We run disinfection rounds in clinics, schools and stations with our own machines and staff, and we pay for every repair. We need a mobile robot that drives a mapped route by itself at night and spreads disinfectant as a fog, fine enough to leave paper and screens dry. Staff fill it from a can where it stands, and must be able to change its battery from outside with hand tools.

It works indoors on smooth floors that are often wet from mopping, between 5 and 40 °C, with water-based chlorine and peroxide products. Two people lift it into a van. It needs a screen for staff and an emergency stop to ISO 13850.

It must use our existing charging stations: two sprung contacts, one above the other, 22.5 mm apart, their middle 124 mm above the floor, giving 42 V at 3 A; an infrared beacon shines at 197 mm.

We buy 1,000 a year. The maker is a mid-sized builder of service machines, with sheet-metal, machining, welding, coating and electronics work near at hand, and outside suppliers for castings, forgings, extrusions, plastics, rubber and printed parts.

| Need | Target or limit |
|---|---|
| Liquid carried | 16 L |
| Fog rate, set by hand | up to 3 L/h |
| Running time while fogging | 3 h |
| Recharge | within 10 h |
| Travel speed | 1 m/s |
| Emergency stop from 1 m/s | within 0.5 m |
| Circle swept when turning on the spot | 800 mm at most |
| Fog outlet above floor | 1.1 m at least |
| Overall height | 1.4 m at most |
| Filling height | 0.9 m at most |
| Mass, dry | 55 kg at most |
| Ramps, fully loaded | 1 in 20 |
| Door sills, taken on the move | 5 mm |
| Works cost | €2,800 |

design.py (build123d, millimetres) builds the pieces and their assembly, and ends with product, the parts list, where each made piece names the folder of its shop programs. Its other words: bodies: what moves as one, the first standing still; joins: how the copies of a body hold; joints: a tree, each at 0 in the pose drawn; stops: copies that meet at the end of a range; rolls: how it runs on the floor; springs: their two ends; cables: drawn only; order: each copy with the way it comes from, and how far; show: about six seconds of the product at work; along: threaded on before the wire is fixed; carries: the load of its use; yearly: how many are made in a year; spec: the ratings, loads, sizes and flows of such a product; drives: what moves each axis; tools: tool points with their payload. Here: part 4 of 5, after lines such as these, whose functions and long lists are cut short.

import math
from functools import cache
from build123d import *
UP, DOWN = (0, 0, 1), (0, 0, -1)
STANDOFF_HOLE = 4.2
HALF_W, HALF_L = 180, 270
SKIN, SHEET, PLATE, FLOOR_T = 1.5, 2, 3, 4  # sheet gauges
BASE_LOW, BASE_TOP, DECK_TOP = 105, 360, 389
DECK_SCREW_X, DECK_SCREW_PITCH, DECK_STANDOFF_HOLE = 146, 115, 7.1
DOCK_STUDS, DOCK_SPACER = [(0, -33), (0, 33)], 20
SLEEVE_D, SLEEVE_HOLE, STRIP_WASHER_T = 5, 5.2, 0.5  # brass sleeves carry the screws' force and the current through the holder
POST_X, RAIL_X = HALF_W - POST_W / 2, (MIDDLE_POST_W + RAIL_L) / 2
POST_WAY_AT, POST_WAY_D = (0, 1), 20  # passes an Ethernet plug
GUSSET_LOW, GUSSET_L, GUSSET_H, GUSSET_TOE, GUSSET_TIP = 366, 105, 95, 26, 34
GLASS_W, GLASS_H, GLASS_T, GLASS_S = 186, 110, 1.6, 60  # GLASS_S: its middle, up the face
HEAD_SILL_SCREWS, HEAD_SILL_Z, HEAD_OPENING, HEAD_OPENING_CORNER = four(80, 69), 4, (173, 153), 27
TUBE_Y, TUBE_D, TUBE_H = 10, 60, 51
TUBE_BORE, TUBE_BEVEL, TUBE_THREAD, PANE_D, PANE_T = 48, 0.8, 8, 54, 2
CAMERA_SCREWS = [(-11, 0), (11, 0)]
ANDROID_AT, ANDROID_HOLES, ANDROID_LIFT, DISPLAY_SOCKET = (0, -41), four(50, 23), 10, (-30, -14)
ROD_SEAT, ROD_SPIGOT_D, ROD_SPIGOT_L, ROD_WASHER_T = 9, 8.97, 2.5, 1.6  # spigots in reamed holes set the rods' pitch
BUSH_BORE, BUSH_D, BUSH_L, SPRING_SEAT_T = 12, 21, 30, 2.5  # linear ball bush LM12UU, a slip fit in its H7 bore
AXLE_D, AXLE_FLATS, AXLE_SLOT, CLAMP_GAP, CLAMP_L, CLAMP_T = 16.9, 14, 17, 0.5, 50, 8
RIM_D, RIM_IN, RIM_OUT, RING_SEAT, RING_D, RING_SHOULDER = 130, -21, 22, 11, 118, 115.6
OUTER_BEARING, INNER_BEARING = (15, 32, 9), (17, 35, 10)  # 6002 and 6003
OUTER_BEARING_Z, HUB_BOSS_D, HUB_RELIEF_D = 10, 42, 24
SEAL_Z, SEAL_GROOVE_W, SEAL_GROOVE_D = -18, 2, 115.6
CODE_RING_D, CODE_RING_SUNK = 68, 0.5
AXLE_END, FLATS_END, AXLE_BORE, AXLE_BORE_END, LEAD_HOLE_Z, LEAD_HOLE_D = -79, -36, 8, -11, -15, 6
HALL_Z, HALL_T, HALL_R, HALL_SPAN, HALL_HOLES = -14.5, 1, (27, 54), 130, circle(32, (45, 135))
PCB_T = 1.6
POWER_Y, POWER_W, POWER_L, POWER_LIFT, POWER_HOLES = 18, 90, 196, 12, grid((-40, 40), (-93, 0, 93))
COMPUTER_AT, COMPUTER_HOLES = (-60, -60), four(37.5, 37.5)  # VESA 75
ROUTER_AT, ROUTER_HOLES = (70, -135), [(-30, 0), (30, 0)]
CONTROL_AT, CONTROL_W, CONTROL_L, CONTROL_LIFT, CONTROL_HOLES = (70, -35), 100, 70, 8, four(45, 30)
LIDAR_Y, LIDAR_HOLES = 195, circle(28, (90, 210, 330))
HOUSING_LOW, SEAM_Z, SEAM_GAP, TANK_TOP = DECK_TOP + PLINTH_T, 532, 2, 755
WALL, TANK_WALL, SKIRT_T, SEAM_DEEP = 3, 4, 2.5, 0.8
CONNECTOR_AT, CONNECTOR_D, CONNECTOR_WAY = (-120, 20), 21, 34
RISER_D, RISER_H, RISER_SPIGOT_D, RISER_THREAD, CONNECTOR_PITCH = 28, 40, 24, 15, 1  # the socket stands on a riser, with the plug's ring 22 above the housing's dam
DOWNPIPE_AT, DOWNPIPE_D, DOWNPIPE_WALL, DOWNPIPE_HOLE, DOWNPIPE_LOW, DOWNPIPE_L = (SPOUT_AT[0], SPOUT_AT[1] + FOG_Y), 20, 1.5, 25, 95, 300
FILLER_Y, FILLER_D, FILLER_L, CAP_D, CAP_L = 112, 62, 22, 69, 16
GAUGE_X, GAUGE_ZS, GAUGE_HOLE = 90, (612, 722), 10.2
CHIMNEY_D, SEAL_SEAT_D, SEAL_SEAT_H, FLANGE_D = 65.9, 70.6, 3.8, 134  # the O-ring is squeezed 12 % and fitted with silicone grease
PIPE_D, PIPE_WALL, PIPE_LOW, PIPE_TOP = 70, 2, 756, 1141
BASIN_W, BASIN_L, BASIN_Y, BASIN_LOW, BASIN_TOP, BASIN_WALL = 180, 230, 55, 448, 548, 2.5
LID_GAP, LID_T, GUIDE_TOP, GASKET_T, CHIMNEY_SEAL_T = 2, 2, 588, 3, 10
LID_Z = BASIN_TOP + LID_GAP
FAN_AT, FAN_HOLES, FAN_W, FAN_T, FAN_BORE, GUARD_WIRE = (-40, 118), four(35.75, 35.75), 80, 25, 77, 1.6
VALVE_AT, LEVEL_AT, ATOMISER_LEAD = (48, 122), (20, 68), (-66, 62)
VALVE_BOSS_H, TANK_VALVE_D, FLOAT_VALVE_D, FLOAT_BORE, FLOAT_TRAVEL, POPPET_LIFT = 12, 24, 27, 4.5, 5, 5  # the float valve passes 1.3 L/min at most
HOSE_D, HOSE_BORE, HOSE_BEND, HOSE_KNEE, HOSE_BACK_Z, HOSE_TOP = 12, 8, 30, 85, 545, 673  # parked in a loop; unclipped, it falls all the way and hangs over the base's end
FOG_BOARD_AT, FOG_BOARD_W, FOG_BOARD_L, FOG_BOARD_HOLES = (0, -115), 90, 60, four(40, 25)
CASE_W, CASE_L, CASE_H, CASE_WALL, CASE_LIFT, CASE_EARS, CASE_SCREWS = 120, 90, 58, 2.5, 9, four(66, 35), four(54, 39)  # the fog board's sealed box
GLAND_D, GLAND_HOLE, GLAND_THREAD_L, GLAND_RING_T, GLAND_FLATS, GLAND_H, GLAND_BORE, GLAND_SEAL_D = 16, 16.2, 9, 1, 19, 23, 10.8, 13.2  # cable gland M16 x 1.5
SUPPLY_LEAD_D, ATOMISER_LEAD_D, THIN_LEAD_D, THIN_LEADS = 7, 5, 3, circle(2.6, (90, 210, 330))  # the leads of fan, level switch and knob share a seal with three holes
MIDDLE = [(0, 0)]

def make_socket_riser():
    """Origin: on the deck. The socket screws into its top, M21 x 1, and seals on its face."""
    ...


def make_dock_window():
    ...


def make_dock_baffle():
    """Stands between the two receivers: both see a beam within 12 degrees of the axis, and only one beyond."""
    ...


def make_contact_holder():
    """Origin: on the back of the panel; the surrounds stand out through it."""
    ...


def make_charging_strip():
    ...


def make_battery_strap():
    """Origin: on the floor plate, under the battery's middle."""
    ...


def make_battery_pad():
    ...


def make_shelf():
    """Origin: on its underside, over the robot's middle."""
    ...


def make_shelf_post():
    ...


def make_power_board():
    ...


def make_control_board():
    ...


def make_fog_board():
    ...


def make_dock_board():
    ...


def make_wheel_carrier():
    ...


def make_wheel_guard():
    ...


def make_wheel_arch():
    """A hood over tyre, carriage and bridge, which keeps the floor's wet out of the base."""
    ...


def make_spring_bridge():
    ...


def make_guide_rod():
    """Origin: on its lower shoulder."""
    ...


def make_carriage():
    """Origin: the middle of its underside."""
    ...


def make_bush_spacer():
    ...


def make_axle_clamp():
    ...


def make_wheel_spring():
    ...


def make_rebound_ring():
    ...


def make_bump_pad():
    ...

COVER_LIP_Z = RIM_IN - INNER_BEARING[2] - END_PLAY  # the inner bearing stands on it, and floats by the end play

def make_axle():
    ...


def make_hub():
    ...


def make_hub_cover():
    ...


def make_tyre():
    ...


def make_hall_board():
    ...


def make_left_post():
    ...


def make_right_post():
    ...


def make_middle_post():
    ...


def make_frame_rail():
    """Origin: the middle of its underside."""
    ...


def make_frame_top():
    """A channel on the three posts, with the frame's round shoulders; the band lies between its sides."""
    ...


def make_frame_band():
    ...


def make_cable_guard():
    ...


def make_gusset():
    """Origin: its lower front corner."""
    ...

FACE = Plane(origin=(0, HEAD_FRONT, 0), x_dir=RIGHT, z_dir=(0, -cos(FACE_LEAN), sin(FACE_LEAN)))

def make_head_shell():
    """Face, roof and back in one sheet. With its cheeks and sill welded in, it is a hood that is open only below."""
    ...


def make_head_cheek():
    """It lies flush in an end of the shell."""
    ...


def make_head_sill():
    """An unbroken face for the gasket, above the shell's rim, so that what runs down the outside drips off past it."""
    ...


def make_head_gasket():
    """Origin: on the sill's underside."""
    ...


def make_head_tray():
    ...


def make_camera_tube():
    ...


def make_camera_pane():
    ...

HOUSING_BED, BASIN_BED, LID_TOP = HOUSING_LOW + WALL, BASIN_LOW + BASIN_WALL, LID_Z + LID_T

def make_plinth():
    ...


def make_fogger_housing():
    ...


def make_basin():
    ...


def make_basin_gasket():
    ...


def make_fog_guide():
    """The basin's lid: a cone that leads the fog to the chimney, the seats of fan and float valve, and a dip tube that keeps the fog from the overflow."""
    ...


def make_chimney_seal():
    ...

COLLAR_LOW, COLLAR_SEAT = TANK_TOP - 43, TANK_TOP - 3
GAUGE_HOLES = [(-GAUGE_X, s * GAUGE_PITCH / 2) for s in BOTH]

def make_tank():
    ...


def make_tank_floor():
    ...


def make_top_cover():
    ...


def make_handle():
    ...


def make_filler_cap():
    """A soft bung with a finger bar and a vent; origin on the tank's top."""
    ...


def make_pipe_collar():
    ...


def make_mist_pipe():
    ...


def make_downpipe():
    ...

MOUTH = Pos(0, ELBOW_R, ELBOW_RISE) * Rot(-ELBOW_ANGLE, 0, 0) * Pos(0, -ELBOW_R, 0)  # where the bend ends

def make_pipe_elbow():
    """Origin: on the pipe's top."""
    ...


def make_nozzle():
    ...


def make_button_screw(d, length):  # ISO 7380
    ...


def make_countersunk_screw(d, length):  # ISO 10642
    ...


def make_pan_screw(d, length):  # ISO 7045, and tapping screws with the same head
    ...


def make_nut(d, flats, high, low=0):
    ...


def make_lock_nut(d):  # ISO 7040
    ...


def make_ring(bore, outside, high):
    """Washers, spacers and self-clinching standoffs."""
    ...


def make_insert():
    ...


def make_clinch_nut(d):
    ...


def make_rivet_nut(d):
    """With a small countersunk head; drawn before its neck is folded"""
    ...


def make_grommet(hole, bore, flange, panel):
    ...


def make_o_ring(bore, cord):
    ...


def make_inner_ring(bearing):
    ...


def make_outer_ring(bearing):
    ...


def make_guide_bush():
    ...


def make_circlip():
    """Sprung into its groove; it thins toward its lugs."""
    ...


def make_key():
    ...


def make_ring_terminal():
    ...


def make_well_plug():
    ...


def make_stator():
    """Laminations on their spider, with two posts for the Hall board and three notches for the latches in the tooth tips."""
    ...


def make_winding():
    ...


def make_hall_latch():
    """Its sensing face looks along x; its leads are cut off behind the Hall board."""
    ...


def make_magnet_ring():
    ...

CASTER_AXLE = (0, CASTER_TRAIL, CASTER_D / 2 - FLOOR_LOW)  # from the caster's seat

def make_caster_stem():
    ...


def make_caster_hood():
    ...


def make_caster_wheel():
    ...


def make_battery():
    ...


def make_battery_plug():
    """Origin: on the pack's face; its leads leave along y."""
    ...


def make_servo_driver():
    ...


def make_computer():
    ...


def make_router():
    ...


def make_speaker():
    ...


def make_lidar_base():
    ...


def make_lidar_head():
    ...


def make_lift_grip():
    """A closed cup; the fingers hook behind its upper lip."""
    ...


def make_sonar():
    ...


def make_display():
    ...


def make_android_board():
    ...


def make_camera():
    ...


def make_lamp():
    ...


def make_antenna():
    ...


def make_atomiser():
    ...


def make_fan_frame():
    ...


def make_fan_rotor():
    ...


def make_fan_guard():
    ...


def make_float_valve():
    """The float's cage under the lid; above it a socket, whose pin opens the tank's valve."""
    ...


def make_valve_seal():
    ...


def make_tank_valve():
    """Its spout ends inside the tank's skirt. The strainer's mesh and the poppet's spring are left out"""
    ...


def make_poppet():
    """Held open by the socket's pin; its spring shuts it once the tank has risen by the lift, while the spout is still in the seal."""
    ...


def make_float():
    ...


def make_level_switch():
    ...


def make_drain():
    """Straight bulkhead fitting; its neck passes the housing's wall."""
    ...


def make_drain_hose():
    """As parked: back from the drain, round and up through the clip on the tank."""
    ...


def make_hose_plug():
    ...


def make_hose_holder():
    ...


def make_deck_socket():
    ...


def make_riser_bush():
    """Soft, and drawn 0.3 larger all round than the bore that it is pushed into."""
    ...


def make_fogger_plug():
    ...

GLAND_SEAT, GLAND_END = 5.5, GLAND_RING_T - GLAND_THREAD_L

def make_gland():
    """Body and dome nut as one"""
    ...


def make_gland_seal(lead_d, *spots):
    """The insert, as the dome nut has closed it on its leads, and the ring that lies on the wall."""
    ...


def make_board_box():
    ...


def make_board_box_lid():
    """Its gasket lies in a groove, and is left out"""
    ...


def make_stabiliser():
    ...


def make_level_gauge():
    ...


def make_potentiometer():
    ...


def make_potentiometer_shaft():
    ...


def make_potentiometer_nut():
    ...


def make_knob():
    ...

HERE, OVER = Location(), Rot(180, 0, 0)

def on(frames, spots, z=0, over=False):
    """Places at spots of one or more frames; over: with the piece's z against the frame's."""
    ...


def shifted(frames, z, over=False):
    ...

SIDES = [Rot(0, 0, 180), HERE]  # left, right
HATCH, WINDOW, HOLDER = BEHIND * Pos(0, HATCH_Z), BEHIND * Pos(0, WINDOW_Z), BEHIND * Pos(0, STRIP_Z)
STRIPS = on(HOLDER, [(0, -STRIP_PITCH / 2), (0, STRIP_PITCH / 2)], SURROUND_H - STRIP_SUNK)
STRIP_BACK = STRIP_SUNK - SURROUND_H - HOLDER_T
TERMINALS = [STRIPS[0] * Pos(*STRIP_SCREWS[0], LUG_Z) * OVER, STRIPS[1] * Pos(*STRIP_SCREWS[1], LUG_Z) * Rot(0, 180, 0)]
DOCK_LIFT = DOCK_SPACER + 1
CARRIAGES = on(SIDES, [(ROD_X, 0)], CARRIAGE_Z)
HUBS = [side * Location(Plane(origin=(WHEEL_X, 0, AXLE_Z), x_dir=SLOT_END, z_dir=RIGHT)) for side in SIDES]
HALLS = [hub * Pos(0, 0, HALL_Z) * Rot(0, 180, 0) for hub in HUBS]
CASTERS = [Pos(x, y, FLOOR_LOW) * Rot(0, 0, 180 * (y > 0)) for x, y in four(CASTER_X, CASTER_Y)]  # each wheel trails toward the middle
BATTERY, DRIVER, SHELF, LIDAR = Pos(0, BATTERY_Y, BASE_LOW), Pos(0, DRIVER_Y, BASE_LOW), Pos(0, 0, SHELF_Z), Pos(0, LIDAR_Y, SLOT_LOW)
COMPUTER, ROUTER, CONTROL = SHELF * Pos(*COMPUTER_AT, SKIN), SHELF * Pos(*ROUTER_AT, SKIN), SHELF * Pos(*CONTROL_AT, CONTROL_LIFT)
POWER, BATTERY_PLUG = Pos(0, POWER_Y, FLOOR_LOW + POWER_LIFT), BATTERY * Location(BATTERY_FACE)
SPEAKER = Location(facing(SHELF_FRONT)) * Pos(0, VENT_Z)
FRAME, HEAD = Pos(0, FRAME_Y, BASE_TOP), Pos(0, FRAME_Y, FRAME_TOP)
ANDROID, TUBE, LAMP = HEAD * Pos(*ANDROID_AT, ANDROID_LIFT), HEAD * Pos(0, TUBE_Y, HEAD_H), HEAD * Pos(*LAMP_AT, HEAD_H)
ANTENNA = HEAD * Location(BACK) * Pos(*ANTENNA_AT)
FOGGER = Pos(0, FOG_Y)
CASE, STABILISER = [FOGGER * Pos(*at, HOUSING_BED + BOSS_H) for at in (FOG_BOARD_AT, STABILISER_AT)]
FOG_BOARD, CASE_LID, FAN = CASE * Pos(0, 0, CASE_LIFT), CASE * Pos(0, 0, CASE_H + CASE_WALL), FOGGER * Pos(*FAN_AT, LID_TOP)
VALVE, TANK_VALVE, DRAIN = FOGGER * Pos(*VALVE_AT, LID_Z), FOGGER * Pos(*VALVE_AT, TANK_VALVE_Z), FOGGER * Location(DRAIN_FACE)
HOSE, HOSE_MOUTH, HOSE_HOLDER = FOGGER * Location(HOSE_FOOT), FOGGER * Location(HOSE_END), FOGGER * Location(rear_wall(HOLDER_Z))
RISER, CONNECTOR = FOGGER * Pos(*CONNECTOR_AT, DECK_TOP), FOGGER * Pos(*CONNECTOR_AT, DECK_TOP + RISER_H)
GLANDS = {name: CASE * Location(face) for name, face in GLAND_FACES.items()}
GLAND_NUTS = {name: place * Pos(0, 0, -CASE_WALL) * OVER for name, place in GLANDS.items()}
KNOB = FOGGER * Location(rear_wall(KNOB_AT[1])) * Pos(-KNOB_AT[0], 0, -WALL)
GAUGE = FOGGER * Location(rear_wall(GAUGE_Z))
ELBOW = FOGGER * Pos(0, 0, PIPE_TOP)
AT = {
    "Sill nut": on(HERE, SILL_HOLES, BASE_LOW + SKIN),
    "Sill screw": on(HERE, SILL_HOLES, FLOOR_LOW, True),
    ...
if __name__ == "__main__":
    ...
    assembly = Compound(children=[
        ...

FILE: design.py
        WINDOW * Pos(0, 0, -PANE_T) * make_dock_window(),  # Dock window-1
        WINDOW * Pos(0, 0, -DOCK_LIFT - PCB_T) * make_dock_board(),  # Dock board-1
        WINDOW * Pos(0, 0, -DOCK_LIFT) * make_dock_baffle(),  # Dock baffle-1
        *[place * make_ring(4.2, 8, DOCK_SPACER) for place in AT["Dock spacer"]],  # Dock spacer
        HOLDER * make_contact_holder(),  # Contact holder-1
        *[place * make_charging_strip() for place in STRIPS],  # Charging strip
        *[place * make_countersunk_screw(3, 12) for place in AT["Strip screw"]],  # Strip screw

        *[place * make_ring(3.2, SLEEVE_D, -STRIP_BACK) for place in AT["Strip sleeve"]],  # Strip sleeve
        *[place * make_ring(3.2, 7, STRIP_WASHER_T) for place in AT["Strip washer"]],  # Strip washer
        *[place * make_lock_nut(3) for place in AT["Strip nut"]],  # Strip nut
        *[place * make_ring_terminal() for place in TERMINALS],  # Ring terminal
        *[place * make_sonar() for place in AT["Sonar"]],  # Sonar
        *[place * make_nut(16, 19, 3) for place in AT["Sonar nut"]],  # Sonar nut
        LIDAR * make_lidar_base(),  # Lidar-1
        LIDAR * make_lidar_head(),  # Lidar head-1
        *[place * make_button_screw(3, 6) for place in AT["Lidar screw"]],  # Lidar screw
        *[place * make_grommet(20, 8, 25, 4) for place in AT["Motor grommet"]],  # Motor grommet
        *[place * make_grommet(16, 5, 20, 4) for place in AT["Sonar grommet"]],  # Sonar grommet
        BATTERY * make_battery(),  # Battery-1
        BATTERY_PLUG * make_battery_plug(),  # Battery plug-1
        BATTERY * make_battery_strap(),  # Battery strap-1
        *[place * make_battery_pad() for place in AT["Battery pad"]],  # Battery pad
        *[place * make_button_screw(4, 6) for place in AT["Strap screw"]],  # Strap screw
        DRIVER * make_servo_driver(),  # Servo driver-1
        *[place * make_button_screw(4, 8) for place in AT["Driver screw"]],  # Driver screw
        POWER * make_power_board(),  # Power board-1
        *[place * make_ring(3, STANDOFF_HOLE, POWER_LIFT) for place in AT["Power standoff"]],  # Power standoff
        *[place * make_pan_screw(3, 6) for place in AT["Power board screw"]],  # Power board screw
        SHELF * make_shelf(),  # Shelf-1
        *[place * make_shelf_post() for place in AT["Shelf post"]],  # Shelf post
        *[place * make_button_screw(4, 12) for place in AT["Post screw"]],  # Post screw
        *[place * make_button_screw(4, 10) for place in AT["Shelf screw"]],  # Shelf screw
        *[place * make_grommet(20, 15, 25, 1.5) for place in AT["Shelf grommet"]],  # Shelf grommet
        COMPUTER * make_computer(),  # Computer-1
        *[place * make_button_screw(4, 6) for place in AT["Computer screw"]],  # Computer screw
        ROUTER * make_router(),  # Router-1
        *[place * make_button_screw(3, 6) for place in AT["Router screw"]],  # Router screw
        CONTROL * make_control_board(),  # Control board-1
        *[place * make_ring(3, STANDOFF_HOLE, CONTROL_LIFT) for place in AT["Control standoff"]],  # Control standoff
        *[place * make_pan_screw(3, 6) for place in AT["Control board screw"]],  # Control board screw
        SPEAKER * make_speaker(),  # Speaker-1
        *[place * make_clinch_nut(3) for place in AT["Speaker nut"]],  # Speaker nut
        *[place * make_pan_screw(3, 5) for place in AT["Speaker screw"]],  # Speaker screw
        *[place * make_wheel_carrier() for place in SIDES],  # Wheel carrier
        *[place * make_wheel_guard() for place in SIDES],  # Wheel guard
        *[place * make_wheel_arch() for place in SIDES],  # Wheel arch
        *[place * make_clinch_nut(4) for place in AT["Arch nut"]],  # Arch nut
        *[place * make_spring_bridge() for place in SIDES],  # Spring bridge
        *[place * make_clinch_nut(6) for place in AT["Bridge nut"]],  # Bridge nut
        *[place * make_button_screw(6, 16) for place in AT["Carrier screw"]],  # Carrier screw
        *[place * make_button_screw(4, 10) for place in AT["Guard screw"]],  # Guard screw
        *[place * make_guide_rod() for place in AT["Guide rod"]],  # Guide rod
        *[place * make_ring(6.4, 12, ROD_WASHER_T) for place in AT["Lower rod washer"]],  # Lower rod washer
        *[place * make_ring(6.4, 12, ROD_WASHER_T) for place in AT["Upper rod washer"]],  # Upper rod washer
        *[place * make_button_screw(6, 16) for place in AT["Lower rod screw"]],  # Lower rod screw
        *[place * make_button_screw(6, 16) for place in AT["Upper rod screw"]],  # Upper rod screw
        *[place * make_wheel_spring() for place in AT["Wheel spring"]],  # Wheel spring
        *[place * make_ring(13, 24, SPRING_SEAT_T) for place in AT["Spring seat"]],  # Spring seat
        *[place * make_rebound_ring() for place in AT["Rebound ring"]],  # Rebound ring
        *[place * make_bump_pad() for place in AT["Bump pad"]],  # Bump pad
        *[place * make_carriage() for place in CARRIAGES],  # Carriage
        *[place * make_guide_bush() for place in shifted(AT["Upper bush"], -BUSH_L)],  # Upper bush
        *[place * make_guide_bush() for place in shifted(AT["Lower bush"], -BUSH_L)],  # Lower bush
        *[place * make_bush_spacer() for place in AT["Bush spacer"]],  # Bush spacer
        *[place * make_circlip() for place in AT["Upper circlip"]],  # Upper circlip
        *[place * make_circlip() for place in AT["Lower circlip"]],  # Lower circlip
        *[place * make_axle_clamp() for place in shifted(CARRIAGES, -CLAMP_GAP)],  # Axle clamp
        *[place * make_button_screw(5, 20) for place in AT["Clamp screw"]],  # Clamp screw
        *[place * make_axle() for place in HUBS],  # Axle
        *[place * make_key() for place in AT["Stator key"]],  # Stator key
        *[place * make_ring(LEAD_HOLE_D - 1.1, LEAD_HOLE_D - 0.1, 8) for place in AT["Lead sleeve"]],  # Lead sleeve
        *[place * make_ring(6, AXLE_BORE + 0.4, 10) for place in shifted(HUBS, AXLE_END)],  # Axle bush
        *[place * make_stator() for place in HUBS],  # Stator
        *[place * make_winding() for place in HUBS],  # Winding
        *[place * make_hall_latch() for place in AT["Hall latch"]],  # Hall latch
        *[place * make_hall_board() for place in HALLS],  # Hall board
        *[place * make_pan_screw(2.5, 5) for place in AT["Hall board screw"]],  # Hall board screw
        *[place * make_inner_ring(OUTER_BEARING) for place in shifted(HUBS, OUTER_BEARING_Z)],  # Outer bearing race
        *[place * make_outer_ring(OUTER_BEARING) for place in shifted(HUBS, OUTER_BEARING_Z)],  # Outer bearing
        *[place * make_inner_ring(INNER_BEARING) for place in shifted(HUBS, COVER_LIP_Z)],  # Inner bearing race
        *[place * make_outer_ring(INNER_BEARING) for place in shifted(HUBS, COVER_LIP_Z)],  # Inner bearing
        *[place * make_hub() for place in HUBS],  # Hub
        *[place * make_tyre() for place in HUBS],  # Tyre
        *[place * make_magnet_ring() for place in HUBS],  # Magnet ring
        *[place * make_hub_cover() for place in HUBS],  # Hub cover
        *[place * make_ring(56, CODE_RING_D - 0.1, 3) for place in shifted(HUBS, RIM_IN - CODE_RING_SUNK)],  # Code ring
        *[place * make_o_ring(115, 1.5) for place in shifted(HUBS, SEAL_Z)],  # Cover seal
        *[place * make_button_screw(3, 12) for place in AT["Cover screw"]],  # Cover screw
        *[place * make_caster_stem() for place in CASTERS],  # Caster stem
        *[place * make_caster_hood() for place in CASTERS],  # Caster hood
        *[caster * Location(CASTER_AXLE, (0, 90, 0)) * make_caster_wheel() for caster in CASTERS],  # Caster wheel
        *[place * make_ring(13, 24, 2.5) for place in shifted(CASTERS, FLOOR_T)],  # Caster washer
        *[place * make_lock_nut(12) for place in shifted(CASTERS, FLOOR_T + 2.5)],  # Caster nut
        FRAME * Pos(-POST_X, 0) * make_left_post(),  # Left post-1
        FRAME * Pos(POST_X, 0) * make_right_post(),  # Right post-1
        FRAME * make_middle_post(),  # Middle post-1
        *[place * make_frame_rail() for place in AT["Frame rail"]],  # Frame rail
        FRAME * make_frame_top(),  # Frame top-1
        FRAME * make_frame_band(),  # Frame band-1
        *[place * make_rivet_nut(5) for place in AT["Foot nut"]],  # Foot nut
        *[place * make_button_screw(5, 16) for place in AT["Foot screw"]],  # Foot screw
        *[place * make_clinch_nut(5) for place in AT["Rail nut"]],  # Rail nut
        *[place * make_rivet_nut(4) for place in AT["Post nut"]],  # Post nut
        *[place * make_clinch_nut(4) for place in AT["Upstand nut"]],  # Upstand nut
        FRAME * Pos(*POST_WAY_AT) * make_grommet(POST_WAY_D, 15, 24, 1.5),  # Frame grommet-1
        HEAD * Pos(0, 0, SKIN) * make_grommet(POST_WAY_D, 15, 24, 3),  # Head grommet-1
        HEAD * Pos(0, 0, -SKIN) * make_cable_guard(),  # Cable guard-1
        *[place * make_gusset() for place in on(HERE, [(-HALF_W - SHEET, -HALF_L), (HALF_W, -HALF_L)], GUSSET_LOW)],  # Gusset
        *[place * make_button_screw(4, 12) for place in AT["Gusset screw"]],  # Gusset screw
        *[place * make_lift_grip() for place in AT["Lift grip"]],  # Lift grip
        *[place * make_clinch_nut(4) for place in AT["Lift nut"]],  # Lift nut
        *[place * make_button_screw(4, 8) for place in AT["Lift screw"]],  # Lift screw
        HEAD * make_head_tray(),  # Head tray-1
        HEAD * make_head_shell(),  # Head shell-1
        *[place * make_head_cheek() for place in AT["Head cheek"]],  # Head cheek
        HEAD * make_head_sill(),  # Head sill-1
        HEAD * Pos(0, 0, HEAD_SILL_Z) * make_head_gasket(),  # Head gasket-1
        *[place * make_button_screw(5, 8) for place in AT["Head screw"]],  # Head screw
        *[place * make_ring(4, DECK_STANDOFF_HOLE, HEAD_SILL_Z) for place in AT["Head shell nut"]],  # Head shell nut
        *[place * make_button_screw(4, 6) for place in AT["Head shell screw"]],  # Head shell screw
        HEAD * Location(FACE) * Pos(0, GLASS_S) * make_display(),  # Display-1
        ANDROID * make_android_board(),  # Android board-1
        *[place * make_ring(3, STANDOFF_HOLE, ANDROID_LIFT) for place in AT["Android standoff"]],  # Android standoff
        *[place * make_pan_screw(3, 6) for place in AT["Android board screw"]],  # Android board screw
        TUBE * make_camera_tube(),  # Camera tube-1
        TUBE * Pos(0, 0, TUBE_H - PANE_T) * make_camera_pane(),  # Camera pane-1
        *[place * make_button_screw(3, 8) for place in AT["Tube screw"]],  # Tube screw
        TUBE * make_camera(),  # Camera-1
        *[place * make_button_screw(3, 6) for place in AT["Camera screw"]],  # Camera screw
        LAMP * make_lamp(),  # Tank lamp-1
        LAMP * Pos(0, 0, -SKIN) * OVER * make_nut(16, 19, 2.5),  # Tank lamp nut-1
        ANTENNA * make_antenna(),  # Antenna-1
        ANTENNA * Pos(0, 0, -SKIN) * OVER * make_nut(12, 14, 3),  # Antenna nut-1
        RISER * make_socket_riser(),  # Socket riser-1
        RISER * Pos(0, 0, -SHEET) * make_riser_bush(),  # Riser bush-1
        CONNECTOR * make_deck_socket(),  # Deck socket-1
        CONNECTOR * make_fogger_plug(),  # Fogger plug-1
        Pos(*DOWNPIPE_AT, DOWNPIPE_LOW) * make_downpipe(),  # Downpipe-1
        Pos(*DOWNPIPE_AT, DECK_TOP) * make_grommet(DOWNPIPE_HOLE, DOWNPIPE_D - 1, 30, SHEET),  # Upper pipe grommet-1
        Pos(*DOWNPIPE_AT, BASE_LOW) * make_grommet(DOWNPIPE_HOLE, DOWNPIPE_D - 1, 30, FLOOR_T),  # Lower pipe grommet-1
        FOGGER * Pos(0, 0, DECK_TOP) * make_plinth(),  # Plinth-1
        FOGGER * make_fogger_housing(),  # Fogger housing-1
        *[place * make_ring(5.3, 10, 1) for place in AT["Fogger washer"]],  # Fogger washer
        *[place * make_button_screw(5, 10) for place in AT["Fogger screw"]],  # Fogger screw
        FOGGER * make_basin(),  # Basin-1
        *[place * make_pan_screw(2.9, 9.5) for place in AT["Basin screw"]],  # Basin screw
        DRAIN * make_drain(),  # Drain-1
        DRAIN * Pos(0, 0, -BASIN_WALL) * OVER * make_nut(12, 15, 4),  # Drain nut-1
        FOGGER * make_drain_hose(),  # Drain hose-1
        HOSE * Pos(0, 0, 5) * make_ring(HOSE_D - 0.4, HOSE_D + 0.8, 7),  # Hose clamp-1
        HOSE_MOUTH * make_hose_plug(),  # Hose plug-1
        HOSE_HOLDER * make_hose_holder(),  # Hose holder-1
        FOGGER * Pos(0, 0, BASIN_BED) * make_atomiser(),  # Atomiser-1
        *[place * make_pan_screw(2.9, 9.5) for place in AT["Atomiser screw"]],  # Atomiser screw
        FOGGER * Pos(0, BASIN_Y, BASIN_TOP) * make_basin_gasket(),  # Basin gasket-1
        FOGGER * make_fog_guide(),  # Fog guide-1
        *[place * make_pan_screw(2.9, 13) for place in AT["Guide screw"]],  # Guide screw
        FOGGER * Pos(0, 0, GUIDE_TOP) * make_chimney_seal(),  # Chimney seal-1
        FAN * make_fan_frame(),  # Fan-1
        FAN * make_fan_rotor(),  # Fan rotor-1
        FAN * Pos(0, 0, FAN_T) * make_fan_guard(),  # Fan guard-1
        *[place * make_pan_screw(3.5, 38) for place in AT["Fan screw"]],  # Fan screw
        FOGGER * Pos(*LEVEL_AT, LID_Z) * make_level_switch(),  # Level switch-1
        FOGGER * Pos(*LEVEL_AT, LID_TOP) * make_nut(10, 14, 4),  # Level switch nut-1
        FOGGER * Pos(*ATOMISER_LEAD, LID_TOP) * make_grommet(16, 5, 20, LID_T),  # Guide grommet-1
        CASE * make_board_box(),  # Board box-1
        CASE * Pos(0, 0, CASE_H) * make_board_box_lid(),  # Board box lid-1
        *[place * make_pan_screw(2.9, 9.5) for place in AT["Box screw"]],  # Box screw
        *[place * make_pan_screw(3, 8) for place in AT["Box lid screw"]],  # Box lid screw
        GLANDS["supply"] * make_gland(),  # Supply gland-1
        GLANDS["supply"] * make_gland_seal(SUPPLY_LEAD_D, *MIDDLE),  # Supply gland seal-1
        GLAND_NUTS["supply"] * make_nut(GLAND_D, 22, 5),  # Supply gland nut-1
        GLANDS["atomiser"] * make_gland(),  # Atomiser gland-1
        GLANDS["atomiser"] * make_gland_seal(ATOMISER_LEAD_D, *MIDDLE),  # Atomiser gland seal-1
        GLAND_NUTS["atomiser"] * make_nut(GLAND_D, 22, 5),  # Atomiser gland nut-1
        GLANDS["lead"] * make_gland(),  # Lead gland-1
        GLANDS["lead"] * make_gland_seal(THIN_LEAD_D, *THIN_LEADS),  # Lead gland seal-1
        GLAND_NUTS["lead"] * make_nut(GLAND_D, 22, 5),  # Lead gland nut-1
        STABILISER * make_stabiliser(),  # Stabiliser-1
        *[place * make_pan_screw(2.9, 9.5) for place in AT["Stabiliser screw"]],  # Stabiliser screw
        FOG_BOARD * make_fog_board(),  # Fog board-1
        *[place * make_pan_screw(3, 6) for place in AT["Fog board screw"]],  # Fog board screw
        KNOB * make_potentiometer(),  # Potentiometer-1
        KNOB * make_potentiometer_shaft(),  # Potentiometer shaft-1
        KNOB * Pos(0, 0, WALL - 2) * make_potentiometer_nut(),  # Potentiometer nut-1
        KNOB * Pos(0, 0, 6) * make_knob(),  # Fog knob-1
        FOGGER * make_tank(),  # Tank-1
        FOGGER * make_tank_floor(),  # Tank floor-1
        GAUGE * Pos(-GAUGE_X, 0) * make_level_gauge(),  # Level gauge-1
        *[place * make_nut(10, 14, 4) for place in AT["Gauge nut"]],  # Gauge nut
        VALVE * make_float_valve(),  # Float valve-1
        VALVE * make_float(),  # Float-1
        VALVE * make_valve_seal(),  # Float valve seal-1
        VALVE * Pos(0, 0, LID_T) * make_nut(FLOAT_VALVE_D, 32, 5),  # Float valve nut-1
        TANK_VALVE * make_tank_valve(),  # Tank valve-1
        TANK_VALVE * make_poppet(),  # Tank valve poppet-1
        *[place * make_insert() for place in AT["Tank insert"]],  # Tank insert
        *[place * make_ring(5.3, 15, 1.2) for place in AT["Tank washer"]],  # Tank washer
        *[place * make_pan_screw(5, 12) for place in AT["Tank screw"]],  # Tank screw
        *[place * make_well_plug() for place in AT["Well plug"]],  # Well plug
        FOGGER * make_handle(),  # Handle-1
        *[place * make_pan_screw(2.9, 9.5) for place in AT["Handle screw"]],  # Handle screw
        FOGGER * make_top_cover(),  # Top cover-1
        *[place * make_pan_screw(2.9, 9.5) for place in AT["Top screw"]],  # Top screw
        FOGGER * Pos(0, FILLER_Y, TANK_TOP) * make_filler_cap(),  # Filler cap-1
        FOGGER * Pos(0, 0, COLLAR_SEAT - SEAL_SEAT_H / 2) * make_o_ring(65, 3),  # Collar seal-1
        FOGGER * make_pipe_collar(),  # Pipe collar-1
        FOGGER * Pos(0, 0, PIPE_LOW) * make_mist_pipe(),  # Mist pipe-1
        ELBOW * make_pipe_elbow(),  # Pipe elbow-1
        ELBOW * MOUTH * make_nozzle(),  # Nozzle-1
    ])


# ---------------------------------------------------------------- the product

WHITE, BLACK, WHITE_PLASTIC, BOARD = "#eef0f3 paint", "#1c1c1e paint", "#f1f2f4 plastic", "green plastic"
STOP_BUTTON = "emergency stop button 22 mm, 40 mm head, twist release, 2 NC, with sealing ring, IP67"
POWER_BUTTON = "panel push button 22 mm, latching, flush, 5 A"
CHARGING_SOCKET = "metal DC barrel socket, panel 5.5 x 2.5, M12, 48 V 5 A"
SONAR = "sealed ultrasonic range sensor M16, 40 kHz, 5 V"
LIDAR_UNIT = "2D lidar 76 x 41, 25 m, with brushless scanning motor, 5 V 3 W"
GUIDE_BUSH = "linear ball bush 12 x 21 x 30, standard, 410 N"
STATOR = "wound hub motor stator 105 x 22, 27 slots, 36 V 150 W, 7 N m"
CASTER = "hooded swivel castor 64 x 25, ball races, M12 stem, 60 kg"
TANK_LAMP = "panel indicator lamp 16 mm, two-colour LED, 12 V DC, green and red, with sealing ring, IP67"
ANTENNA_UNIT = "dual-band puck antenna 40 mm, M12, with sealing ring, IP67"
DECK_CONNECTOR = "sealed circular connector 21 mm, 4 poles, 15 A, IP68, panel socket with sealing ring, and cable plug"
BOARD_BOX = "ABS enclosure 120 x 90 x 60 with lugs and lid gasket, IP65"
CIRCLIP = "bore circlip DIN 472 21 x 1, groove 22 x 1.1"
DRAIN_SPOUT = "straight bulkhead fitting M12 with 8 mm hose tail and FKM seal, PP"
FAN_UNIT = "axial fan 80 x 25 with brushless motor, IP68, 12 V 4.5 W, 90 m3/h, 80 Pa"
LEVEL_SWITCH = "vertical float level switch M10 with FKM seal, PP, reed contact 0.5 A"
POTENTIOMETER = "sealed rotary potentiometer 16 mm, 10k linear, D shaft 20, M7, IP67"
LEVEL_GAUGE = "sight level gauge 110 mm centres, M10, with FKM seals"
FLOAT_VALVE = "vertical float valve M27 x 1.5, bore 4.5, PP with FKM seat and sealing ring, and a socket with opening pin"
TANK_VALVE_UNIT = "self-closing tank valve M24 x 1.5, PP, with spring poppet, 0.5 mm strainer and FKM seals"


def made(folder, material, finish):
    return {"folder": folder, "material": material, "finish": finish}


def stainless(name, finish="stainless steel", grade=304):
    return {"bought": name, "material": f"stainless steel {grade}", "finish": finish}


def unit(name, material, finish, grams, *threads, **more):
    return {"bought": name, "material": material, "finish": finish, "grams": grams, **({"threads": list(threads)} if threads else {}), **more}


def male(d, pitch, low, high, spot=(0, 0)):
    return {"male": True, "d": d, "pitch": pitch, "from": [*spot, low], "to": [*spot, high]}


def female(d, pitch, low, high, spot=(0, 0)):
    return {**male(d, pitch, low, high, spot), "male": False}


def sunk(d, pitch, spots, depth, face=0):
    return [female(d, pitch, face, face + depth, spot) for spot in spots]


def gland(piece, leads):
    name = f"cable gland M16 x 1.5, 9 mm thread, for {leads}, nylon, IP68"
    return {piece: unit(name, "pa6", "light grey plastic", 5.4, male(GLAND_D, 1.5, GLAND_END, GLAND_RING_T)), f"{piece} seal": unit(name, "rubber EPDM", "black rubber", 1.9),
            f"{piece} nut": unit(name, "pa6", "light grey plastic", 1.3, female(GLAND_D, 1.5, 0, 5))}


# The machine screws of wheels, suspension, frame and fogger feet come pre-coated with threadlocker; their names leave it out
PIECES = {
    "Floor plate": made("floor_plate", "mild steel S235", BLACK),
    "Front panel": made("front_panel", "steel DC01", WHITE),
    "Left panel": made("left_panel", "steel DC01", WHITE),
    "Right panel": made("right_panel", "steel DC01", WHITE),
    "Slot floor": made("slot_floor", "steel DC01", WHITE),
    "Slot roof": made("slot_roof", "steel DC01", WHITE),
    "Ledge": made("ledge", "steel DC01", WHITE),
    "Cross sill": made("cross_sill", "steel DC01", WHITE),
    "Deck gasket": made("deck_gasket", "foam", "dark grey foam"),
    "Deck": made("deck", "steel DC01", WHITE),
    "Hatch": made("hatch", "steel DC01", WHITE),
    "Hatch frame": made("hatch_frame", "steel DC01", WHITE),
    "Sill nut": {"bought": "CLINCH M4"},
    "Sill screw": {"bought": "ISO7380 M4x8", "finish": "blackened steel"},
    "Ledge nut": {"bought": "STANDOFF M4x4"},
    "Deck screw": stainless("ISO7380 M4x8"),
    "Deck nut": {"bought": "CLINCH M5"},
    "Hatch nut": {"bought": "CLINCH M3"},
    "Hatch screw": {"bought": "ISO7380 M3x6", "finish": "blackened steel"},
    "Battery door": made("battery_door", "mild steel S235", WHITE),
    "Door frame": made("door_frame", "mild steel S235", WHITE),
    "Door buffer": made("door_buffer", "rubber EPDM", "black rubber"),
    "Door nut": {"bought": "CLINCH M3"},
    "Door screw": stainless("ISO7380 M3x8"),
    "Panel stud": unit("weld stud M4 x 10, ISO 13918 PT, steel 4.8, copper plated", "mild steel S235", "copper plated steel", 0.9, male(4, 0.7, 2, 10)),
    "Dock stud": unit("weld stud M4 x 30, ISO 13918 PT, steel 4.8, copper plated", "mild steel S235", "copper plated steel", 2.5, male(4, 0.7, 2, 30)),
    "Stud nut": unit("serrated flange nut M4, class 8, zinc plated", "mild steel S235", "zinc steel", 1.46, female(4, 0.7, 0, 4.6)),
    "Stop disc": unit("yellow emergency stop disc 60 x 0.5, hole 22.3, self-adhesive", "pc", "yellow plastic", 1.5),
    "Stop button": unit(STOP_BUTTON, "pa6", "black plastic", 14, male(22, 1.5, -13, -0.5)),
    "Stop button head": unit(STOP_BUTTON, "pa6", "#c0181e plastic", 15),
    "Stop button nut": unit(STOP_BUTTON, "pa6", "grey plastic", 4, female(22, 1.5, -8, -2)),
    "Stop button contacts": unit(STOP_BUTTON, "pa6", "grey plastic", 28),
    "Power button": unit(POWER_BUTTON, "stainless steel 304", "#e4e6e9 paint", 28.8, male(22, 1, -16, 0)),
    "Power button cap": unit(POWER_BUTTON, "stainless steel 304", "#e4e6e9 paint", 4.8),
    "Power button nut": unit(POWER_BUTTON, "nickel brass", "nickel", 5, female(22, 1, -5, -2)),
    "Charging socket": unit(CHARGING_SOCKET, "nickel brass", "#e4e6e9 paint", 8, male(12, 1, -14, 0)),
    "Charging socket insert": unit(CHARGING_SOCKET, "pa6", "black plastic", 0.4),
    "Charging socket nut": unit(CHARGING_SOCKET, "nickel brass", "nickel", 1.4, female(12, 1, 0, 3)),
    "Dock window": made("dock_window", "acrylic", "#0c0c0e plastic"),
    "Dock board": made("dock_board", "FR4", BOARD),
    "Dock baffle": made("dock_baffle", "ABS", "matt black plastic"),
    "Dock spacer": unit("round spacer M4 x 20, bore 4.2, outside 8, nylon", "pa6", "white plastic", 0.8),
    "Contact holder": made("contact_holder", "PC-ABS V0", "black plastic"),
    "Charging strip": made("charging_strip", "brass C260", "#c98f48 brass"),
    "Strip screw": {"bought": "ISO10642 M3x12", "material": "brass", "finish": "brass"},
    "Strip sleeve": unit("round spacer M3 x 3, bore 3.2, outside 5, brass", "brass", "brass", 0.3),
    "Strip washer": {"bought": "ISO7089 M3", "material": "brass", "finish": "brass"},
    "Strip nut": {"bought": "ISO10511 M3"},
    "Ring terminal": unit("ring cable lug M3 for 1.5 mm2, 20 long", "copper", "tin", 0.6),
    "Sonar": unit(SONAR, "pbt", "#e4e6e9 plastic", 9, male(16, 1, -21, 0)),
    "Sonar nut": unit(SONAR, "pbt", "white plastic", 0.6, female(16, 1, 0, 3)),
    "Lidar": unit(LIDAR_UNIT, "pc", "black plastic", 120, *sunk(3, 0.5, LIDAR_HOLES, 6)),
    "Lidar head": unit(LIDAR_UNIT, "pc", "black plastic", 70),
    "Lidar screw": {"bought": "ISO7380 M3x6"},
    "Motor grommet": unit("slit rubber grommet, hole 20, bore 8, panel 4", "rubber", "black rubber", 3.4),
    "Sonar grommet": unit("slit rubber grommet, hole 16, bore 5, panel 4", "rubber", "black rubber", 2.2),
    "Battery": unit("lithium-ion battery pack 10S8P 18650, 37 V 20.8 Ah, with 30 A protection board, thermistor, XT60 socket and pull strap", "pvc", "#2458a8 plastic", 4200),
    "Battery plug": unit("angled XT60 plug with grip, 60 A, minus at the chamfered end", "pa6", "yellow plastic", 7),
    "Battery strap": made("battery_strap", "galvanised steel DX51D", "zinc steel"),
    "Battery pad": made("battery_pad", "foam", "black foam"),
    "Strap screw": {"bought": "ISO7380 M4x6"},
    "Servo driver": unit("dual hub-motor servo driver 24-48 V, 15 A an axis, 30 A peak, CAN, inputs for Hall latches and a single-ended 5 V sine-cosine encoder, soft start, isolated quick-stop input with its own ramp set over CAN, shorts the phases on loss of supply", "aluminium", "black anodised", 420),
    "Driver screw": {"bought": "ISO7380 M4x8"},
    "Power board": made("power_board", "FR4", BOARD),
    "Power standoff": {"bought": "STANDOFF M3x12"},
    "Power board screw": {"bought": "ISO7045 M3x6"},
    "Shelf": made("shelf", "galvanised steel DX51D", "zinc steel"),
    "Shelf post": made("shelf_post", "aluminium 6061-T6", "aluminium"),
    "Post screw": {"bought": "ISO7380 M4x12", "finish": "blackened steel"},
    "Shelf screw": {"bought": "ISO7380 M4x10"},
    "Shelf grommet": unit("slit rubber grommet, hole 20, bore 15, panel 1.5", "rubber", "black rubber", 1.9),
    "Computer": unit("fanless navigation computer 12 V 15 W, VESA 75, with a serial port at 3.3 V logic level", "aluminium", "dark grey anodised", 680, *sunk(4, 0.7, COMPUTER_HOLES, 7)),
    "Computer screw": {"bought": "ISO7380 M4x6"},
    "Router": unit("wireless router with 4-port switch, 12 V 4 W", "aluminium", "black anodised", 140, *sunk(3, 0.5, ROUTER_HOLES, 7)),
    "Router screw": {"bought": "ISO7380 M3x6"},
    "Control board": made("control_board", "FR4", BOARD),
    "Control standoff": {"bought": "STANDOFF M3x8"},
    "Control board screw": {"bought": "ISO7045 M3x6"},
    "Speaker": unit("square voice loudspeaker 40 mm, 4 ohm 3 W", "zinc steel", "blackened steel", 44),
    "Speaker nut": {"bought": "CLINCH M3"},
    "Speaker screw": {"bought": "ISO7045 M3x5"},
    "Wheel carrier": made("wheel_carrier", "mild steel S235", BLACK),
    "Wheel guard": made("wheel_guard", "steel DC01", BLACK),
    "Wheel arch": made("wheel_arch", "galvanised steel DX51D", "zinc steel"),
    "Arch nut": {"bought": "CLINCH M4"},
    "Spring bridge": made("spring_bridge", "mild steel S235", BLACK),
    "Bridge nut": {"bought": "CLINCH M6"},
    "Carrier screw": {"bought": "ISO7380 M6x16", "finish": "blackened steel"},
    "Guard screw": {"bought": "ISO7380 M4x10", "finish": "blackened steel"},
    "Guide rod": made("guide_rod", "hardened shaft steel", "chrome"),
    "Lower rod washer": {"bought": "ISO7089 M6", "finish": "blackened steel"},
    "Upper rod washer": {"bought": "ISO7089 M6"},
    "Lower rod screw": {"bought": "ISO7380 M6x16", "finish": "blackened steel"},
    "Upper rod screw": {"bought": "ISO7380 M6x16"},
    "Wheel spring": made("wheel_spring", "spring steel", "blackened steel"),
    "Spring seat": {"bought": "ISO7089 M12"},
    "Rebound ring": made("rebound_ring", "rubber NR", "black rubber"),
    "Bump pad": made("bump_pad", "rubber NR", "black rubber"),
    "Carriage": made("carriage", "aluminium 6061-T6", "black anodised"),
    "Upper bush": unit(GUIDE_BUSH, "bearing steel", "ground steel", 32),
    "Lower bush": unit(GUIDE_BUSH, "bearing steel", "ground steel", 32),
    "Bush spacer": made("bush_spacer", "aluminium 6061-T6", "aluminium"),
    "Upper circlip": unit(CIRCLIP, "spring steel", "blackened spring steel", 0.95, flexible=True),
    "Lower circlip": unit(CIRCLIP, "spring steel", "blackened spring steel", 0.95, flexible=True),
    "Axle clamp": made("axle_clamp", "structural steel S355", "zinc steel"),
    "Clamp screw": {"bought": "ISO7380 M5x20", "finish": "blackened steel"},
    "Axle": made("axle", "steel C45", "blackened steel"),
    "Stator key": unit("parallel key DIN 6885 A 6 x 6 x 14", "steel C45", "steel", 3.6),
    "Lead sleeve": unit("insulating sleeve 5 x 0.5, silicone, 8 long", "silicone", "white rubber", 0.1),
    "Axle bush": unit("cable sealing bush for a 6 mm cable in an 8 mm bore, 10 long", "rubber NBR", "black rubber", 0.3),
    "Stator": unit(STATOR, "electrical steel", "grey steel", 720, *sunk(2.5, 0.45, HALL_HOLES, 6, HALL_Z)),
    "Winding": unit(STATOR, "copper", "copper", 380),
    "Hall latch": unit("Hall-effect latch A1220LUA, TO-92 flat, 5 V", "epoxy", "black plastic", 0.1),
    "Hall board": made("hall_board", "FR4", BOARD),
    "Hall board screw": {"bought": "ISO7045 M2.5x5"},
    # Both bearings are sealed (2RS); their names leave it out
    "Outer bearing race": {"bought": "BEARING 6002"},
    "Outer bearing": {"bought": "BEARING 6002"},
    "Inner bearing race": {"bought": "BEARING 6003"},
    "Inner bearing": {"bought": "BEARING 6003"},
    "Hub": made("hub", "aluminium A380", BLACK),
    "Tyre": made("tyre", "rubber NR", "black rubber"),
    "Magnet ring": unit("hub motor rotor ring 118 x 22, 30 NdFeB magnets in a steel yoke", "steel", "nickel", 330),
    "Hub cover": made("hub_cover", "aluminium 6061-T6", BLACK),
    "Code ring": unit("ring magnet 68 x 56 x 3, 32 poles, sintered ferrite, Br 0.38 T, for a sine-cosine encoder", "hard ferrite", "black ferrite", 13),
    "Cover seal": {"bought": "ORING 115x1.5", "material": "rubber NBR"},
    "Cover screw": {"bought": "ISO7380 M3x12", "finish": "blackened steel"},

    "Caster stem": unit(CASTER, "zinc steel", "blackened steel", 90, male(12, 1.75, 0, 22)),
    "Caster hood": unit(CASTER, "pa6", "#1c1c1e plastic", 210),
    "Caster wheel": unit(CASTER, "TPU", "#1c1c1e plastic", 90),
    "Caster washer": {"bought": "ISO7089 M12"},
    "Caster nut": {"bought": "ISO7040 M12"},
    "Left post": made("left_post", "mild steel S235", WHITE),
    "Right post": made("right_post", "mild steel S235", WHITE),
    "Middle post": made("middle_post", "mild steel S235", WHITE),
    "Frame rail": made("frame_rail", "mild steel S235", WHITE),
    "Frame top": made("frame_top", "steel DC01", WHITE),
    "Frame band": made("frame_band", "steel DC01", WHITE),
    "Foot nut": unit("blind rivet nut M5, small countersunk head, sheet 0.5-3, steel", "zinc steel", "zinc steel", 1.6, female(5, 0.8, -12, -6.5)),
    "Foot screw": {"bought": "ISO7380 M5x16"},
    "Rail nut": {"bought": "CLINCH M5"},
    "Post nut": unit("blind rivet nut M4, small countersunk head, sheet 0.5-3, steel", "zinc steel", "zinc steel", 1.1, female(4, 0.7, -10, -5.5)),
    "Upstand nut": {"bought": "CLINCH M4"},
    "Frame grommet": unit("push-in rubber grommet, hole 20, bore 15, panel 1.5", "rubber", "black rubber", 1.9),
    "Head grommet": unit("slit rubber grommet, hole 20, bore 15, panel 3", "rubber", "black rubber", 2.1),
    "Cable guard": made("cable_guard", "rubber EPDM", "black rubber"),
    "Gusset": made("gusset", "steel DC01", WHITE),
    "Gusset screw": stainless("ISO7380 M4x12"),
    "Lift grip": unit("recessed lifting grip for a 120 x 46 opening, closed cup, glass-filled nylon, 500 N", "pa6", "black plastic", 65),
    "Lift nut": {"bought": "CLINCH M4"},
    "Lift screw": stainless("ISO7380 M4x8"),
    "Head tray": made("head_tray", "steel DC01", WHITE),
    "Head shell": made("head_shell", "steel DC01", WHITE),
    "Head cheek": made("head_cheek", "steel DC01", WHITE),
    "Head sill": made("head_sill", "steel DC01", WHITE),
    "Head gasket": made("head_gasket", "foam", "dark grey foam"),
    "Head screw": {"bought": "ISO7380 M5x8"},
    "Head shell nut": {"bought": "STANDOFF M4x4"},
    "Head shell screw": stainless("ISO7380 M4x6"),
    "Display": unit("7 inch IPS touch display 1024 x 600, 5 V 2 W, with cover glass on foam tape", "glass", "#0b0b0d plastic", 190),
    "Android board": unit("quad-core Android board 1.2 GHz, 1 GB, 8 GB, wireless, 12 V 6 W", "FR4", "green plastic", 70),
    "Android standoff": {"bought": "STANDOFF M3x10"},
    "Android board screw": {"bought": "ISO7045 M3x6"},
    "Camera tube": made("camera_tube", "aluminium 6061-T6", WHITE),
    "Camera pane": made("camera_pane", "acrylic", "clear"),
    "Tube screw": {"bought": "ISO7380 M3x8"},
    "Camera": unit("USB camera 30 x 30 with M12 wide-angle lens, 5 V 1 W", "aluminium", "black plastic", 35, *sunk(3, 0.5, CAMERA_SCREWS, 7)),
    "Camera screw": {"bought": "ISO7380 M3x6"},
    "Tank lamp": unit(TANK_LAMP, "pc", "#3fae3a plastic", 9, male(16, 1, -24, 0)),
    "Tank lamp nut": unit(TANK_LAMP, "nickel brass", "nickel", 2.4, female(16, 1, 0, 2.5)),
    "Antenna": unit(ANTENNA_UNIT, "abs", "white plastic", 22, male(12, 1, -10, 0)),
    "Antenna nut": unit(ANTENNA_UNIT, "nickel brass", "nickel", 1.4, female(12, 1, 0, 3)),
    "Socket riser": made("socket_riser", "mild steel S235", WHITE),
    "Riser bush": unit("slit push-in rubber cable bush, hole 20, bore 7", "rubber EPDM", "black rubber", 4.3),
    "Deck socket": unit(DECK_CONNECTOR, "pa6", "black plastic", 14, male(CONNECTOR_D, CONNECTOR_PITCH, -12, 0), male(19, 1, 3, 13)),
    "Fogger plug": unit(DECK_CONNECTOR, "pa6", "black plastic", 20, female(19, 1, 5, 13)),
    "Downpipe": made("downpipe", "PVC", "dark grey plastic"),
    "Upper pipe grommet": unit("push-in rubber grommet, hole 25, bore 19, panel 2", "rubber EPDM", "black rubber", 2.7),
    "Lower pipe grommet": unit("push-in rubber grommet, hole 25, bore 19, panel 4", "rubber EPDM", "black rubber", 3.2),
    "Plinth": made("plinth", "rubber EPDM", "black rubber"),
    "Fogger housing": made("fogger_housing", "PP", WHITE_PLASTIC),
    "Fogger washer": stainless("ISO7089 M5"),
    "Fogger screw": stainless("ISO7380 M5x10"),
    "Basin": made("basin", "PP", "#d9dde0 plastic"),
    "Basin screw": stainless("TAPPING 2.9x9.5"),
    "Drain": unit(DRAIN_SPOUT, "pp", "grey plastic", 5, male(12, 1, -10, 0)),
    "Drain nut": unit(DRAIN_SPOUT, "pp", "grey plastic", 0.5, female(12, 1, 0, 4)),
    "Drain hose": unit("silicone hose 8 x 12, 280 long", "silicone", "white rubber", 20, tube=HOSE_D),
    "Hose clamp": unit("stepless ear clamp 12.3 x 7", "stainless steel 304", "stainless steel", 1.3),
    "Hose plug": unit("hose plug 8 mm with grip, PP", "pp", "grey plastic", 1.5),
    "Hose holder": unit("push-in hose clip 12 mm for a 5 mm hole", "pa6", "white plastic", 1.1),
    "Atomiser": unit("sealed ultrasonic atomiser, 6 coated discs of 20 mm, 1.7 MHz, 36 V 150 W, 3 L/h, with dry cut-out", "stainless steel 316", "stainless steel", 1050),
    "Atomiser screw": stainless("TAPPING 2.9x9.5", grade=316),
    "Basin gasket": made("basin_gasket", "foam", "dark grey foam"),
    "Fog guide": made("fog_guide", "PP", "#d9dde0 plastic"),
    "Guide screw": stainless("TAPPING 2.9x13"),
    "Chimney seal": made("chimney_seal", "foam", "dark grey foam"),
    "Fan": unit(FAN_UNIT, "pbt, glass-filled", "black plastic", 80),
    "Fan rotor": unit(FAN_UNIT, "pbt, glass-filled", "dark grey plastic", 45),
    "Fan guard": unit("wire finger guard 80 mm, holes 71.5, stainless", "stainless steel 304", "stainless steel", 15),
    "Fan screw": stainless("TAPPING 3.5x38"),
    "Level switch": unit(LEVEL_SWITCH, "pp", "white plastic", 8, male(10, 1.5, 0, 12)),
    "Level switch nut": unit(LEVEL_SWITCH, "pp", "white plastic", 0.5, female(10, 1.5, 0, 4)),
    "Guide grommet": unit("slit rubber grommet, hole 16, bore 5, panel 2", "rubber EPDM", "black rubber", 1.7),
    "Board box": unit(BOARD_BOX, "abs", "light grey plastic", 103, *sunk(3, 0.5, CASE_SCREWS, 8, CASE_H - 8), *sunk(3, 0.5, FOG_BOARD_HOLES, 6, CASE_LIFT - 6)),
    "Board box lid": unit(BOARD_BOX, "abs", "light grey plastic", 28),
    "Box screw": stainless("TAPPING 2.9x9.5"),
    "Box lid screw": stainless("ISO7045 M3x8"),
    **gland("Supply gland", "one cable of 4.5 to 10 mm"),
    **gland("Atomiser gland", "one cable of 2.5 to 6 mm"),
    **gland("Lead gland", "three cables of 2 to 3 mm"),
    "Stabiliser": unit("potted buck-boost DC converter, 28 to 45 V in, 36 V 5 A out, IP68, with sealed plugs", "aluminium", "aluminium", 210),
    "Stabiliser screw": stainless("TAPPING 2.9x9.5"),
    "Fog board": made("fog_board", "FR4", BOARD),
    "Fog board screw": stainless("ISO7045 M3x6"),
    "Potentiometer": unit(POTENTIOMETER, "zinc steel", "zinc steel", 6.5, male(7, 0.75, 1, 7)),
    "Potentiometer shaft": unit(POTENTIOMETER, "aluminium", "aluminium", 1.6),
    "Potentiometer nut": unit(POTENTIOMETER, "nickel brass", "nickel", 0.8, female(7, 0.75, 2, 4.5)),
    "Fog knob": unit("push-on knob 25 mm for a 6 mm D shaft", "abs", "matt black plastic", 4),
    "Tank": made("tank", "PP", WHITE_PLASTIC),
    "Tank floor": made("tank_floor", "PP", WHITE_PLASTIC),
    "Level gauge": unit(LEVEL_GAUGE, "pvc", "clear", 24, *[male(10, 1.5, -11, 0, (0, y)) for _, y in GAUGE_HOLES]),
    "Gauge nut": unit(LEVEL_GAUGE, "pp", "white plastic", 0.5, female(10, 1.5, 0, 4)),
    "Float valve": unit(FLOAT_VALVE, "pp", "white plastic", 18, male(FLOAT_VALVE_D, 1.5, 0, 12)),
    "Float": unit(FLOAT_VALVE, "pp", "white plastic", 9),
    "Float valve seal": unit(FLOAT_VALVE, "rubber FKM", "black rubber", 3),
    "Float valve nut": unit(FLOAT_VALVE, "pp", "white plastic", 1.4, female(FLOAT_VALVE_D, 1.5, 0, 5)),
    "Tank valve": unit(TANK_VALVE_UNIT, "pp", "white plastic", 8, male(TANK_VALVE_D, 1.5, 0, VALVE_BOSS_H + WALL)),
    "Tank valve poppet": unit(TANK_VALVE_UNIT, "pp", "white plastic", 0.5),
    "Tank insert": {"bought": "INSERT M5x10"},
    "Tank washer": unit("large washer ISO 7093 M5, 5.3 x 15 x 1.2, A2", "stainless steel 304", "stainless steel", 1.5),
    "Tank screw": stainless("ISO7045 M5x12"),
    "Well plug": unit("soft blanking plug for a 20 mm hole, panel 2", "TPE", "#d4d7da plastic", 1.2),
    "Handle": made("handle", "ABS", "#141416 plastic"),
    "Handle screw": stainless("TAPPING 2.9x9.5", "blackened steel"),
    "Top cover": made("top_cover", "ABS", "#d4d7da plastic"),
    "Top screw": stainless("TAPPING 2.9x9.5"),
    "Filler cap": made("filler_cap", "TPE", WHITE_PLASTIC),
    "Collar seal": {"bought": "ORING 65x3", "material": "rubber FKM"},
    "Pipe collar": made("pipe_collar", "ABS", WHITE_PLASTIC),
    "Mist pipe": made("mist_pipe", "PVC", WHITE_PLASTIC),
    "Pipe elbow": made("pipe_elbow", "PVC", WHITE_PLASTIC),
    "Nozzle": made("nozzle", "PVC", WHITE_PLASTIC),
}


def copies(piece, side=None):
    """The names of a piece's copies; side: 0 or 1 for the left or right half of them."""
    names = [f"{piece}-{k + 1}" for k in range(len(AT[piece]))]
    return names if side is None else names[side * len(names) // 2:(side + 1) * len(names) // 2]


def one(number, *pieces):
    return [f"{piece}-{number}" for piece in pieces]


def joined(names, other, how):
    return [[name, other, how] for name in names]


def way(place, sign=1):
    return [round(sign * v, 4) + 0 for v in Plane(place).z_dir]


def point(place, x=0, y=0, z=0):
    return [round(v, 2) for v in (place * Pos(x, y, z)).position]


def put(names, direction=None, travel=40):
    names = [names] if isinstance(names, str) else list(names)
    return {"put": names, "from": list(direction), "travel": travel} if direction else {"put": names}


def steer(name, *moves):
    """A piece that goes in by several straight moves, each a direction and a length, listed from its place outward."""
    return {"put": [name], "path": [[round(length * v, 2) for v in direction] for direction, length in moves]}


def fit(piece, travel=20, side=None):
    """Screws, nuts and the like go in along their own axes."""
    names = copies(piece, side)
    return put(names, way(AT[piece][int(names[0].rpartition("-")[2]) - 1]), travel)


def group(name, *steps):
    return {"group": name, "steps": list(steps)}


def drive_steps(k):
    """Builds one hub motor, clamps it in its carriage and sets that on its rods."""
    n, name = k + 1, ("left", "right")[k]
    out, back = way(HUBS[k]), way(HUBS[k], -1)
    return [
        group(f"{name} hub", put(f"Hub-{n}"), put(f"Tyre-{n}", out, 60), put(f"Magnet ring-{n}", back, 50),
              put(one(n, "Outer bearing race", "Outer bearing"), back, 50)),  # both bearings are pressed in by their outer rings, then slide onto the axle
        group(f"{name} cover", put(f"Hub cover-{n}"), put(one(n, "Inner bearing race", "Inner bearing"), out, 20), put(f"Code ring-{n}", out, 20), put(f"Cover seal-{n}", out, 20)),
        group(f"{name} motor", put(f"Axle-{n}"), put(f"Stator key-{n}", UP, 15), put(f"Lead sleeve-{n}", UP, 15), put(f"Axle bush-{n}", back, 15),
              put(one(n, "Stator", "Winding"), out, 45), put(copies("Hall latch", k), back, 15), put(f"Hall board-{n}", back, 20), fit("Hall board screw", 15, k),
              put(f"@{name} hub", out, 60), put(f"@{name} cover", back, 75), fit("Cover screw", 20, k)),
        group(f"{name} carriage", put(f"Carriage-{n}"), fit("Lower circlip", 10, k), put(copies("Lower bush", k), UP, 80), fit("Bush spacer", 50, k), fit("Upper bush", 40, k),
              fit("Upper circlip", 10, k), put(f"@{name} motor", DOWN, 140), put(f"Axle clamp-{n}", DOWN, 15), fit("Clamp screw", 25, k)),
        group(f"{name} drive", put(f"Wheel carrier-{n}"), fit("Guide rod", 20, k), fit("Rebound ring", 150, k), put(f"@{name} carriage", UP, 200),
              fit("Lower rod washer", 10, k), fit("Lower rod screw", 25, k), fit("Spring seat", 60, k)),
        group(f"{name} bridge", put(f"Spring bridge-{n}"), fit("Bridge nut", 10, k)),
        group(f"{name} arch", put(f"Wheel arch-{n}"), fit("Arch nut", 10, k)),
    ]
